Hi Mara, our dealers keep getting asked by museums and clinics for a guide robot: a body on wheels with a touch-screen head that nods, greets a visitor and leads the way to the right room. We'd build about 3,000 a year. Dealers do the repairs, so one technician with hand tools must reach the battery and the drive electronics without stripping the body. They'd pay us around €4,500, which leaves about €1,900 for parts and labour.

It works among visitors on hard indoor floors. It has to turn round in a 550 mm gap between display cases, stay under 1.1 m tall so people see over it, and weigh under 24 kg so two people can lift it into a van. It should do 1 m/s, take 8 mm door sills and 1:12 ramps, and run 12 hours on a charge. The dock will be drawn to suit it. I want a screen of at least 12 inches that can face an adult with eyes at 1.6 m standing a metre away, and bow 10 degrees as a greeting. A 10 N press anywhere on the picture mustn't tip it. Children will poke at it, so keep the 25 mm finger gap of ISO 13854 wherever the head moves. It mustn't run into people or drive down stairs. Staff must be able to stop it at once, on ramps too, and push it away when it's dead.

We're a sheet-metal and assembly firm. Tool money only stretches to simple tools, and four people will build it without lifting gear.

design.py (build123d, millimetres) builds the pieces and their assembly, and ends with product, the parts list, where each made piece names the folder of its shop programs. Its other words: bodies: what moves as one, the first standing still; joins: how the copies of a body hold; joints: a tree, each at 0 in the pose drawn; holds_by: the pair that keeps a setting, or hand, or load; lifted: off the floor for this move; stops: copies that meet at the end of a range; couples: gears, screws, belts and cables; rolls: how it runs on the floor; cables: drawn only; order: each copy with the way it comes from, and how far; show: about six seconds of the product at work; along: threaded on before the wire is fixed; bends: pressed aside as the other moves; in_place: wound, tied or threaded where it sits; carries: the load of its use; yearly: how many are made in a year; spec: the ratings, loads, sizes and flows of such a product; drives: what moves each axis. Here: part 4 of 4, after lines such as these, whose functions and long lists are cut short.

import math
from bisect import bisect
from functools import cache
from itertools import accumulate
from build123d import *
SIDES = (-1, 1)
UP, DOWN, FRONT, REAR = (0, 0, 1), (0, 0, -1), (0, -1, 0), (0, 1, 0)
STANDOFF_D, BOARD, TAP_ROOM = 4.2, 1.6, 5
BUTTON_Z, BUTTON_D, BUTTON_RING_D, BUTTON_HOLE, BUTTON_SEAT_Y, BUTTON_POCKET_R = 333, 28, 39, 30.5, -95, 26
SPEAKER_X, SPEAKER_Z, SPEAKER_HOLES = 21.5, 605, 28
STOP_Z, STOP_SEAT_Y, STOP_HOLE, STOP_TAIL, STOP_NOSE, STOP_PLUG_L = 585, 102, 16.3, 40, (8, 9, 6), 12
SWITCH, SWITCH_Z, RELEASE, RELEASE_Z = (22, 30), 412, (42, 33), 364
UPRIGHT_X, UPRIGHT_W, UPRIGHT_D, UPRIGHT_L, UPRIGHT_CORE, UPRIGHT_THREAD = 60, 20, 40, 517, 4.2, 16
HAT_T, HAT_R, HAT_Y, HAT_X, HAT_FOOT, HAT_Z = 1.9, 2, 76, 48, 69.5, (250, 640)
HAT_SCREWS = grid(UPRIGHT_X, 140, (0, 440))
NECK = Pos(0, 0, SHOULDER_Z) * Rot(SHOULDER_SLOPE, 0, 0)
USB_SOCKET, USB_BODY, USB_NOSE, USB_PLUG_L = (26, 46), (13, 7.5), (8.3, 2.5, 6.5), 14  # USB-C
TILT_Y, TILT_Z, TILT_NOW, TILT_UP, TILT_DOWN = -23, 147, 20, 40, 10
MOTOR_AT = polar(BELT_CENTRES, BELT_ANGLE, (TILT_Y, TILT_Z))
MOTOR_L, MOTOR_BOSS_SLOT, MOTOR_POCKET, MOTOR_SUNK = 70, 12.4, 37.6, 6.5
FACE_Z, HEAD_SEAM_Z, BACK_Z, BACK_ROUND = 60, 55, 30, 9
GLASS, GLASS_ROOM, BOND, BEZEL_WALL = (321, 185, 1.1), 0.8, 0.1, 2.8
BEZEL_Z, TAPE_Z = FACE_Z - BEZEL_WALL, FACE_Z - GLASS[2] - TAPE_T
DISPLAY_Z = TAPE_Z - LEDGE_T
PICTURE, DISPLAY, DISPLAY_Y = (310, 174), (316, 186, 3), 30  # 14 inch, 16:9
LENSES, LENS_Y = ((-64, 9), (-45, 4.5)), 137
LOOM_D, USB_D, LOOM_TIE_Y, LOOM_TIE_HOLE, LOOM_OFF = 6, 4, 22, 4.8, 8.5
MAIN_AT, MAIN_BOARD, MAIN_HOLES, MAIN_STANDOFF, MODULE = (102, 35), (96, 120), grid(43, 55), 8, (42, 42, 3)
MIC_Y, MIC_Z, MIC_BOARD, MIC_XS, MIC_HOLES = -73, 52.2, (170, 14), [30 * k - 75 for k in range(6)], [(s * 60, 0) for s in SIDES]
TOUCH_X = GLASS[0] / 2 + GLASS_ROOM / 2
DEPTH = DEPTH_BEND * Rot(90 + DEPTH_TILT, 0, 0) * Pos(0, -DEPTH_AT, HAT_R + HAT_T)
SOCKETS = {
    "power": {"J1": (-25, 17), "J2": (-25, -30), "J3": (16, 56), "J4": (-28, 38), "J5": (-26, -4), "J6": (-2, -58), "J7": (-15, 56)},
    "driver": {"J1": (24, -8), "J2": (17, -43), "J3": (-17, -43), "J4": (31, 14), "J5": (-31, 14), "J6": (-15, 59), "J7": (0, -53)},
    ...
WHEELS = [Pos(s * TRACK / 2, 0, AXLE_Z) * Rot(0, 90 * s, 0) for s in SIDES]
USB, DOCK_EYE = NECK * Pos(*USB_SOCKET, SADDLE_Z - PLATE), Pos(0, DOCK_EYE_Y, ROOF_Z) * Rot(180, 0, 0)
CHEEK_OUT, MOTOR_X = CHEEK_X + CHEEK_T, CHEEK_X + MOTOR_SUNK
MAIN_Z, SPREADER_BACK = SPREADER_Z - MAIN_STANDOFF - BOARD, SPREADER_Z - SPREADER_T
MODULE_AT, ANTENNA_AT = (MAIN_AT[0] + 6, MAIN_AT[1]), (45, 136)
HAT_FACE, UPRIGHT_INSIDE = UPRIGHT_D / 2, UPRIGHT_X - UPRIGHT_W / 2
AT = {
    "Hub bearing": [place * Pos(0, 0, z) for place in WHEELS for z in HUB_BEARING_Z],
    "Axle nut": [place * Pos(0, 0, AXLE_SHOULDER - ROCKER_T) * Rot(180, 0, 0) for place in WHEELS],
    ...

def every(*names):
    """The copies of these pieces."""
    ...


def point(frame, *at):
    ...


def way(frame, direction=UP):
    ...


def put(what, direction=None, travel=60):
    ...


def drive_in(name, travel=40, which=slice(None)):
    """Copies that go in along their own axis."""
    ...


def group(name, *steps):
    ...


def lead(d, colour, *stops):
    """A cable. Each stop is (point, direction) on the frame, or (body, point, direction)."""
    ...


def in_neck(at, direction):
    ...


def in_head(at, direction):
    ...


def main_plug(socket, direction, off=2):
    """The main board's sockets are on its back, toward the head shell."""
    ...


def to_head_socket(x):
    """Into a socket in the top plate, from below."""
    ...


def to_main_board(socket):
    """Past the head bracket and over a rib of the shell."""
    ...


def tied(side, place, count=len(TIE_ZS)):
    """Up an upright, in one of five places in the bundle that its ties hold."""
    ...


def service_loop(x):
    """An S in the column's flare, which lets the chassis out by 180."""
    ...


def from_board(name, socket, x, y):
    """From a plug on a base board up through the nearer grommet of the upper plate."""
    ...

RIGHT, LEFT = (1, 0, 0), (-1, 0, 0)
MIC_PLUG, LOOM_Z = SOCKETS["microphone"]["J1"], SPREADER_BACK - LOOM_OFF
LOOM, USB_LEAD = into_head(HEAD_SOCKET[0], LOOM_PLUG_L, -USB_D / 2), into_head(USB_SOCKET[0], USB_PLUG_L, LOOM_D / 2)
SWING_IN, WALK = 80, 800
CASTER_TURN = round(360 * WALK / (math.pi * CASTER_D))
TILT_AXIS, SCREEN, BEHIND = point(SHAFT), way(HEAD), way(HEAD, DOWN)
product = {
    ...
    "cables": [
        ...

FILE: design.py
        lead(3, "grey", *from_board("navigation", "J7", -29, 8), *service_loop(-27), *tied(-1, 2, 1), ((-16, -26, 318), (0.4, -0.8, 0.7)), ((0, BUTTON_SEAT_Y + 32, BUTTON_Z), FRONT)),

        lead(2, "green", *from_board("power", "J1", 24, -2), *service_loop(17)[:5], ((38, -72, 214), (1, 0, 0.3)), ((UPRIGHT_X, -38, 240), (0, 0.6, 1)), ((UPRIGHT_X, -HAT_FACE - HAT_T - 1.1, HAT_SCREWS[0][1] - 5.2), UP)),
        lead(5, "orange", *from_board("driver", "J7", 19, -7), *service_loop(22), *tied(1, 3, 1), ((16, 14, 325), (-0.3, 0.2, 1)), ((0, HAT_Y - 22, RELEASE_Z), REAR)),
        # The stop button's loop draws out through the back bracket, so that its plug is joined with the panel held 150 off
        lead(4, "yellow", *from_board("power", "J4", 27, 9), *service_loop(32), *tied(1, 1), ((36, 4, 580), UP), ((22, 0, 594), LEFT), ((8, 0, 580), DOWN), ((8, 0, 536), DOWN), ((-6, 0, 522), LEFT), ((-20, 2, 536), UP),
             ((-12, 12, 570), (0.3, 0.5, 1)), ((0, STOP_SEAT_Y - STOP_TAIL - STOP_PLUG_L, STOP_Z), REAR)),
        lead(3, "red", *from_board("navigation", "J5", -31, -2), *service_loop(-37), *tied(-1, 1), in_neck((-20, 14, -14), UP), in_neck((-20, 14, 12), UP), in_neck((-44, 10, 31), LEFT),
             in_neck((-62, 6, 48), UP), in_neck((-44, 8, MOTOR_AT[1]), RIGHT), in_neck((MOTOR_X - MOTOR_L, *MOTOR_AT), RIGHT)),
        lead(2.5, "grey", *from_board("navigation", "J6", -29, -7), *service_loop(-32), *tied(-1, 3), in_neck((-23, 9, -14), UP), in_neck((-23, 9, 8), UP), in_neck((-42, -4, 28), LEFT), in_neck((-56, -14, 50), UP),
             in_neck((-50, TILT_Y, 100), UP), in_neck((-50, TILT_Y, TILT_Z + SOCKETS["encoder"]["J1"][1]), UP)),
        lead(4, "red", *from_board("power", "J5", 30, -4), *service_loop(42), *tied(1, 0), *to_head_socket(8)),
        lead(4, "blue", *from_board("navigation", "J4", -30, 3), *service_loop(-42), *tied(-1, 0), *to_head_socket(-8)),
        *[lead(2.5, "grey", ((s * SPEAKER_X, HAT_T - HAT_Y + 46, SPEAKER_Z), REAR), ((s * 10, 28, SPEAKER_Z + 10), (-s * 0.2, 1, 0.5)), *to_head_socket(s * 3)) for s in SIDES],
        lead(USB_D, "black", (point(DEPTH), way(DEPTH, DOWN)), (point(DEPTH, 0, 0, -14), way(DEPTH, DOWN)), ((20, 12, 545), (0.15, 0.5, 1)), *to_head_socket(USB_SOCKET[0])),
        lead(USB_D, "black", *USB_LEAD, *to_main_board("J3")),
        lead(LOOM_D, "black", *LOOM),
        *[lead(2.5, colour, LOOM[-1], *to_main_board(socket)) for socket, colour in (("J1", "red"), ("J2", "blue"), ("J4", "grey"))],
        lead(0.4, "yellow", in_head((MAIN_AT[0], -48, DISPLAY_Z - DISPLAY[2]), DOWN), in_head((MAIN_AT[0], -45, 44), (0, 0.3, -1)), in_head((MAIN_AT[0], -34, MAIN_Z - 1), REAR), main_plug("J5", REAR, 1)),
        lead(0.3, "yellow", in_head((TOUCH_X - 0.2, DISPLAY_Y, FACE_Z - GLASS[2]), DOWN), in_head((TOUCH_X - 1, DISPLAY_Y, 45), DOWN), in_head((152, DISPLAY_Y, MAIN_Z - 1), LEFT), main_plug("J9", LEFT, 1)),
        lead(1.5, "black", in_head((LENSES[1][0] + 11.5, LENS_Y, BEZEL_Z - 3), RIGHT), in_head((-18, 132, 47), (1, -0.6, -0.7)), in_head((10, 121, 41), (1, -0.2, -0.1)), in_head((68, 110, MAIN_Z - 2), (1, -0.3, 0)), main_plug("J6", FRONT)),
        *[lead(1.5, colour, in_head((MIC_PLUG[0], MIC_Y + 1.6 * s, MIC_Z - BOARD - 1.5), RIGHT), in_head((52, MIC_Y + 3 + s, 43), (1, 0.4, -0.4)), in_head((76 - s, -48, 38), (0.2, 1, -0.15)), main_plug("J7", REAR))
          for s, colour in ((-1, "red"), (1, "grey"))],
        lead(1.2, "black", in_head((ANTENNA_AT[0] + 10, ANTENNA_AT[1], BEZEL_Z - 0.8), DOWN), in_head((68, 131, 41), (1, -0.5, -0.3)), in_head((116, 108, MAIN_Z - 2), (1, -0.7, 0)), main_plug("J8", FRONT, 1)),
    ],
    # The column is built on a stand, and the chassis comes up under it; the leads are plugged into its open boards while it hangs 180 low, and their slack is drawn up from behind.
    # For service: the skirt comes off on four screws and two plugs, and bares main fuse, battery and wheels. Four more screws let the chassis out on the leads' loops, with its three boards,
    # their screws and their plugs in the open and every skin in place. Both switches and their terminals come out through the hatch.
    # Under the neck's rear cover lie belt, clutch and tilt sensor, and two plugs and two screws free the head
    "order": [
        put("Upper plate-1"),
        drive_in("Deck nut", 15),
        drive_in("Lidar nut", 15),
        put(every("Riser grommet"), UP, 15),
        put(every("Upright"), UP, 60),
        drive_in("Upright screw", 40),
        drive_in("Bracket pin", 60),
        drive_in("Saddle pin", 40, slice(2)),
        drive_in("Saddle pin", 40, slice(2, None)),
        put(every("Post"), DOWN, 20),
        drive_in("Post head screw", 60),
        group("lidar", put("Lidar bracket-1"), put("Lidar-1", UP, 40), drive_in("Lidar screw", 50)),
        put("@lidar", DOWN, 100),
        drive_in("Lidar bracket screw", 100),
        put("Base cover-1", UP, 640),
        group("liner", put("Slot liner-1"), put("Dock receiver-1", DOWN, 30), drive_in("Receiver screw")),
        put("@liner", UP, 530),
        drive_in("Deck screw", 60),
        put("Receiver plug-1", UP, 20),
        drive_in("Cable tie", 20, slice(2)),
        drive_in("Cable tie", 20, slice(2, None)),
        put(every("Slot nut")[0:8:2], UP, 380),
        put(every("Slot nut")[1:8:2] + every("Slot nut")[8:], UP, 100),
        group("chest", put("Chest bracket-1"), put("Depth camera-1", way(DEPTH), 30), drive_in("Camera screw", 80), put(every("Speaker"), REAR, 70), drive_in("Speaker screw")),
        put("@chest", FRONT, 200),
        drive_in("Chest bracket screw", 80),
        group("drive side", put("Drive cheek-1"), put(["Bearing outer ring-2", "Bearing inner ring-2"], LEFT, 20), put(["Tilt motor-1", "Motor shaft-1"], LEFT, 50), drive_in("Motor screw")),
        group("sensor side", put("Sensor cheek-1"), put(["Bearing outer ring-1", "Bearing inner ring-1"], RIGHT, 20), put(every("Stop pin"), RIGHT, 30), put(every("Stop pad"), RIGHT, 20),
              put("Tie bar-1", RIGHT, 20), drive_in("Tie bar screw", 40, slice(1))),
        group("saddle", put("Top plate-1"), drive_in("Neck nut", 8), put(every("Grommet")[-1], way(NECK), 40), put([every("Panel socket")[-1], "USB socket-1"], way(NECK, DOWN), 110)),
        group("tilt unit", put("Tilt shaft-1"), put("Encoder magnet-1", LEFT, 20), put("Stop lever-1", LEFT, 30),
              put("@sensor side", LEFT, 100), put("@drive side", RIGHT, 130), drive_in("Tie bar screw", 60, slice(1, None)), put("@saddle", way(NECK, DOWN), 60), drive_in("Cheek screw", 110),
              *[put(copy, RIGHT, 40) for copy in ("Clutch spacer-1", "Clutch disc-1", "Clutch lining-1", "Tilt pulley-1", "Clutch lining-2", "Clutch disc-2", "Clutch spring-1", "Clutch nut-1", "Motor pulley-1")],
              put("Pulley screw-1", way(NECK), 20),
              {"put": ["Belt-1"], "in_place": "wound"},  # it is endless, and slips over the flanges while the motor is slid in
              drive_in("Encoder spacer"), put("Encoder board-1", LEFT, 40), drive_in("Encoder screw")),
        put("@tilt unit", UP, 110),
        drive_in("Top plate screw", 30, slice(2)),
        drive_in("Top plate screw", 30, slice(2, None)),
        put("Front shell-1", FRONT, 220),
        drive_in("Front shell screw", 60),
        group("shield", put("Shield-1"), put(["Lit button body-1", "Lit button cap-1"], FRONT, 70), put("Lit button nut-1", REAR, 50)),
        put("@shield", FRONT, 160),
        group("chest frame", put("Chest frame-1"), put("Chest window-1", FRONT, 70), put("Speaker grille-1", FRONT, 70), put("Speaker cloth-1", FRONT, 70)),
        put("@chest frame", FRONT, 200),
        drive_in("Shield screw", 120),
        put("Neck front-1", way(NECK, FRONT), 140),
        drive_in("Neck front screw", 170),
        group("carrier", put("Head carrier-1"), drive_in("Carrier nut", 15), put(every("Head standoff"), SCREEN, 20), put(every("Display pad"), SCREEN, 20), put("Loom tie-1", BEHIND, 20),
              *[step for k in (1, 2) for step in (group(f"bracket {k}", put(f"Head bracket-{k}"), drive_in("Shaft nut", 80, slice(k - 1, k))), put(f"@bracket {k}", BEHIND, 20))], drive_in("Bracket screw", 80),
              group("computer", put("Main board-1"), put("Processor module-1", SCREEN, 20), put("Thermal pad-1", SCREEN, 20)), put("@computer", BEHIND, 60), drive_in("Main board screw", 60)),
        # Every lead of the head is plugged on the main board's open back before the shell goes on
        group("head", put("Bezel-1"), put("Glass tape-1", SCREEN, 20), put("Cover glass-1", SCREEN, 20), put(every("Head camera", "Antenna", "Microphone seal"), BEHIND, 30), put("Microphone board-1", BEHIND, 30),
              drive_in("Microphone screw"), put("Display-1", BEHIND, 30), put("@carrier", BEHIND, 30), drive_in("Carrier screw", 60), put("Head shell-1", BEHIND, 80), drive_in("Head screw", 80)),
        put("@head", SCREEN, 120),
        drive_in("Shaft screw", 80),
        drive_in("Loom plug", 12, slice(2, None)),
        put("USB plug-1", way(USB), 12),
        group("back", put("Back bracket-1"), drive_in("Back nut", 70)),
        put("@back", REAR, 200),
        drive_in("Back bracket screw", 80),
        group("rocker", put("Rocker-1"), *[put([f"Pivot outer ring-{k}", f"Pivot inner ring-{k}"], way(place), 20) for k, place in enumerate(AT["Pivot outer ring"], 1)],
              *[put(f"Pivot sleeve-{k}", way(place, DOWN), 20) for k, place in enumerate(AT["Pivot sleeve"], 1)],
              *[put([f"Hub stator-{k}", f"Hub rotor-{k}", f"Hub tyre-{k}", f"Hub bearing-{2 * k - 1}", f"Hub bearing-{2 * k}"], way(place), 40) for k, place in enumerate(WHEELS, 1)],
              drive_in("Axle nut", 30, slice(1)), drive_in("Axle nut", 30, slice(1, None)), put(["Caster plate-1", "Caster fork-1", "Caster wheel-1"], DOWN, 100), drive_in("Front caster screw", 100)),
        group("chassis", put("Lower plate-1"), drive_in("Pivot nut", 15, slice(1)), drive_in("Pivot nut", 15, slice(1, None)), drive_in("Caster nut", 15), drive_in("Chassis nut", 15),
              put(every("Base standoff", "Buffer"), DOWN, 20), put(every("Grommet")[:-1] + every("Panel socket")[:-1], UP, 30),
              put("@rocker", DOWN, 160), drive_in("Pivot screw", 40, slice(1)), drive_in("Pivot screw", 40, slice(1, None)),
              put(["Caster plate-2", "Caster fork-2", "Caster wheel-2"], DOWN, 100), drive_in("Rear caster screw", 100), put("Fuse holder-1", DOWN, 100), drive_in("Fuse screw", 100),
              put(every("Power board", "Driver board", "Navigation board"), UP, 60), drive_in("Base board screw", 60)),
        put("@chassis", DOWN, 200),
        drive_in("Post foot screw", 100),
        put(every("Main switch", "Release switch"), REAR, 60),
        put("Rear shell-1", REAR, 220),
        group("back panel", put("Back panel-1"), put(["Stop button body-1", "Stop button knob-1"], REAR, 70), put("Stop button nut-1", FRONT, 120), put("Stop button plug-1", FRONT, 60)),
        put("@back panel", REAR, 220),
        put("Service hatch-1", REAR, 140),
        drive_in("Back screw", 60),
        put("Neck rear-1", way(NECK, REAR), 160),
        drive_in("Neck rear screw", 60),
        drive_in("Neck tie screw", 90),
        group("battery", put("Battery cradle-1"), put("Battery-1", UP, 70), put("Battery pad-1", UP, 20)),
        put("@battery", DOWN, 100),
        drive_in("Cradle screw", 100),
        {"put": ["Battery plug-1"], "path": [[10, 0, 0], [0, 0, -70]]},
        group("skirt", put("Skirt-1"), put("Safety edge-1", FRONT, 140), *[put([f"Charging contact-{k}", f"Contact pad-{k}"], UP, 70) for k in (1, 2)], put(every("Drop sensor"), UP, 70), drive_in("Floor screw", 70),
              put(every("Lead clip"), UP, 70), drive_in("Clip screw", 70)),
        drive_in("Loom plug", 90, slice(2)),
        put("@skirt", DOWN, 100),
        drive_in("Skirt screw", 100),
    ],
    "show": [
        {"light": True, "seconds": 0.3},
        {"move": {"lit button": 1.5}, "seconds": 0.3},
        {"move": {"lit button": 0, "tilt": TILT_NOW + TILT_DOWN}, "seconds": 1},
        {"move": {"tilt": TILT_NOW - TILT_UP}, "seconds": 1.2},
        {"move": {"tilt": 0, "roll": SWING_IN, "front swivel": -90, "rear swivel": 90}, "seconds": 0.8},
        {"move": {"roll": SWING_IN + WALK, "front caster": CASTER_TURN, "rear caster": -CASTER_TURN}, "seconds": 2.4},
    ],
    "spec": {"size": [410, 410, None], "grams": 21000, "volts": 25.2, "watts": 25, "run_hours": 12},
}
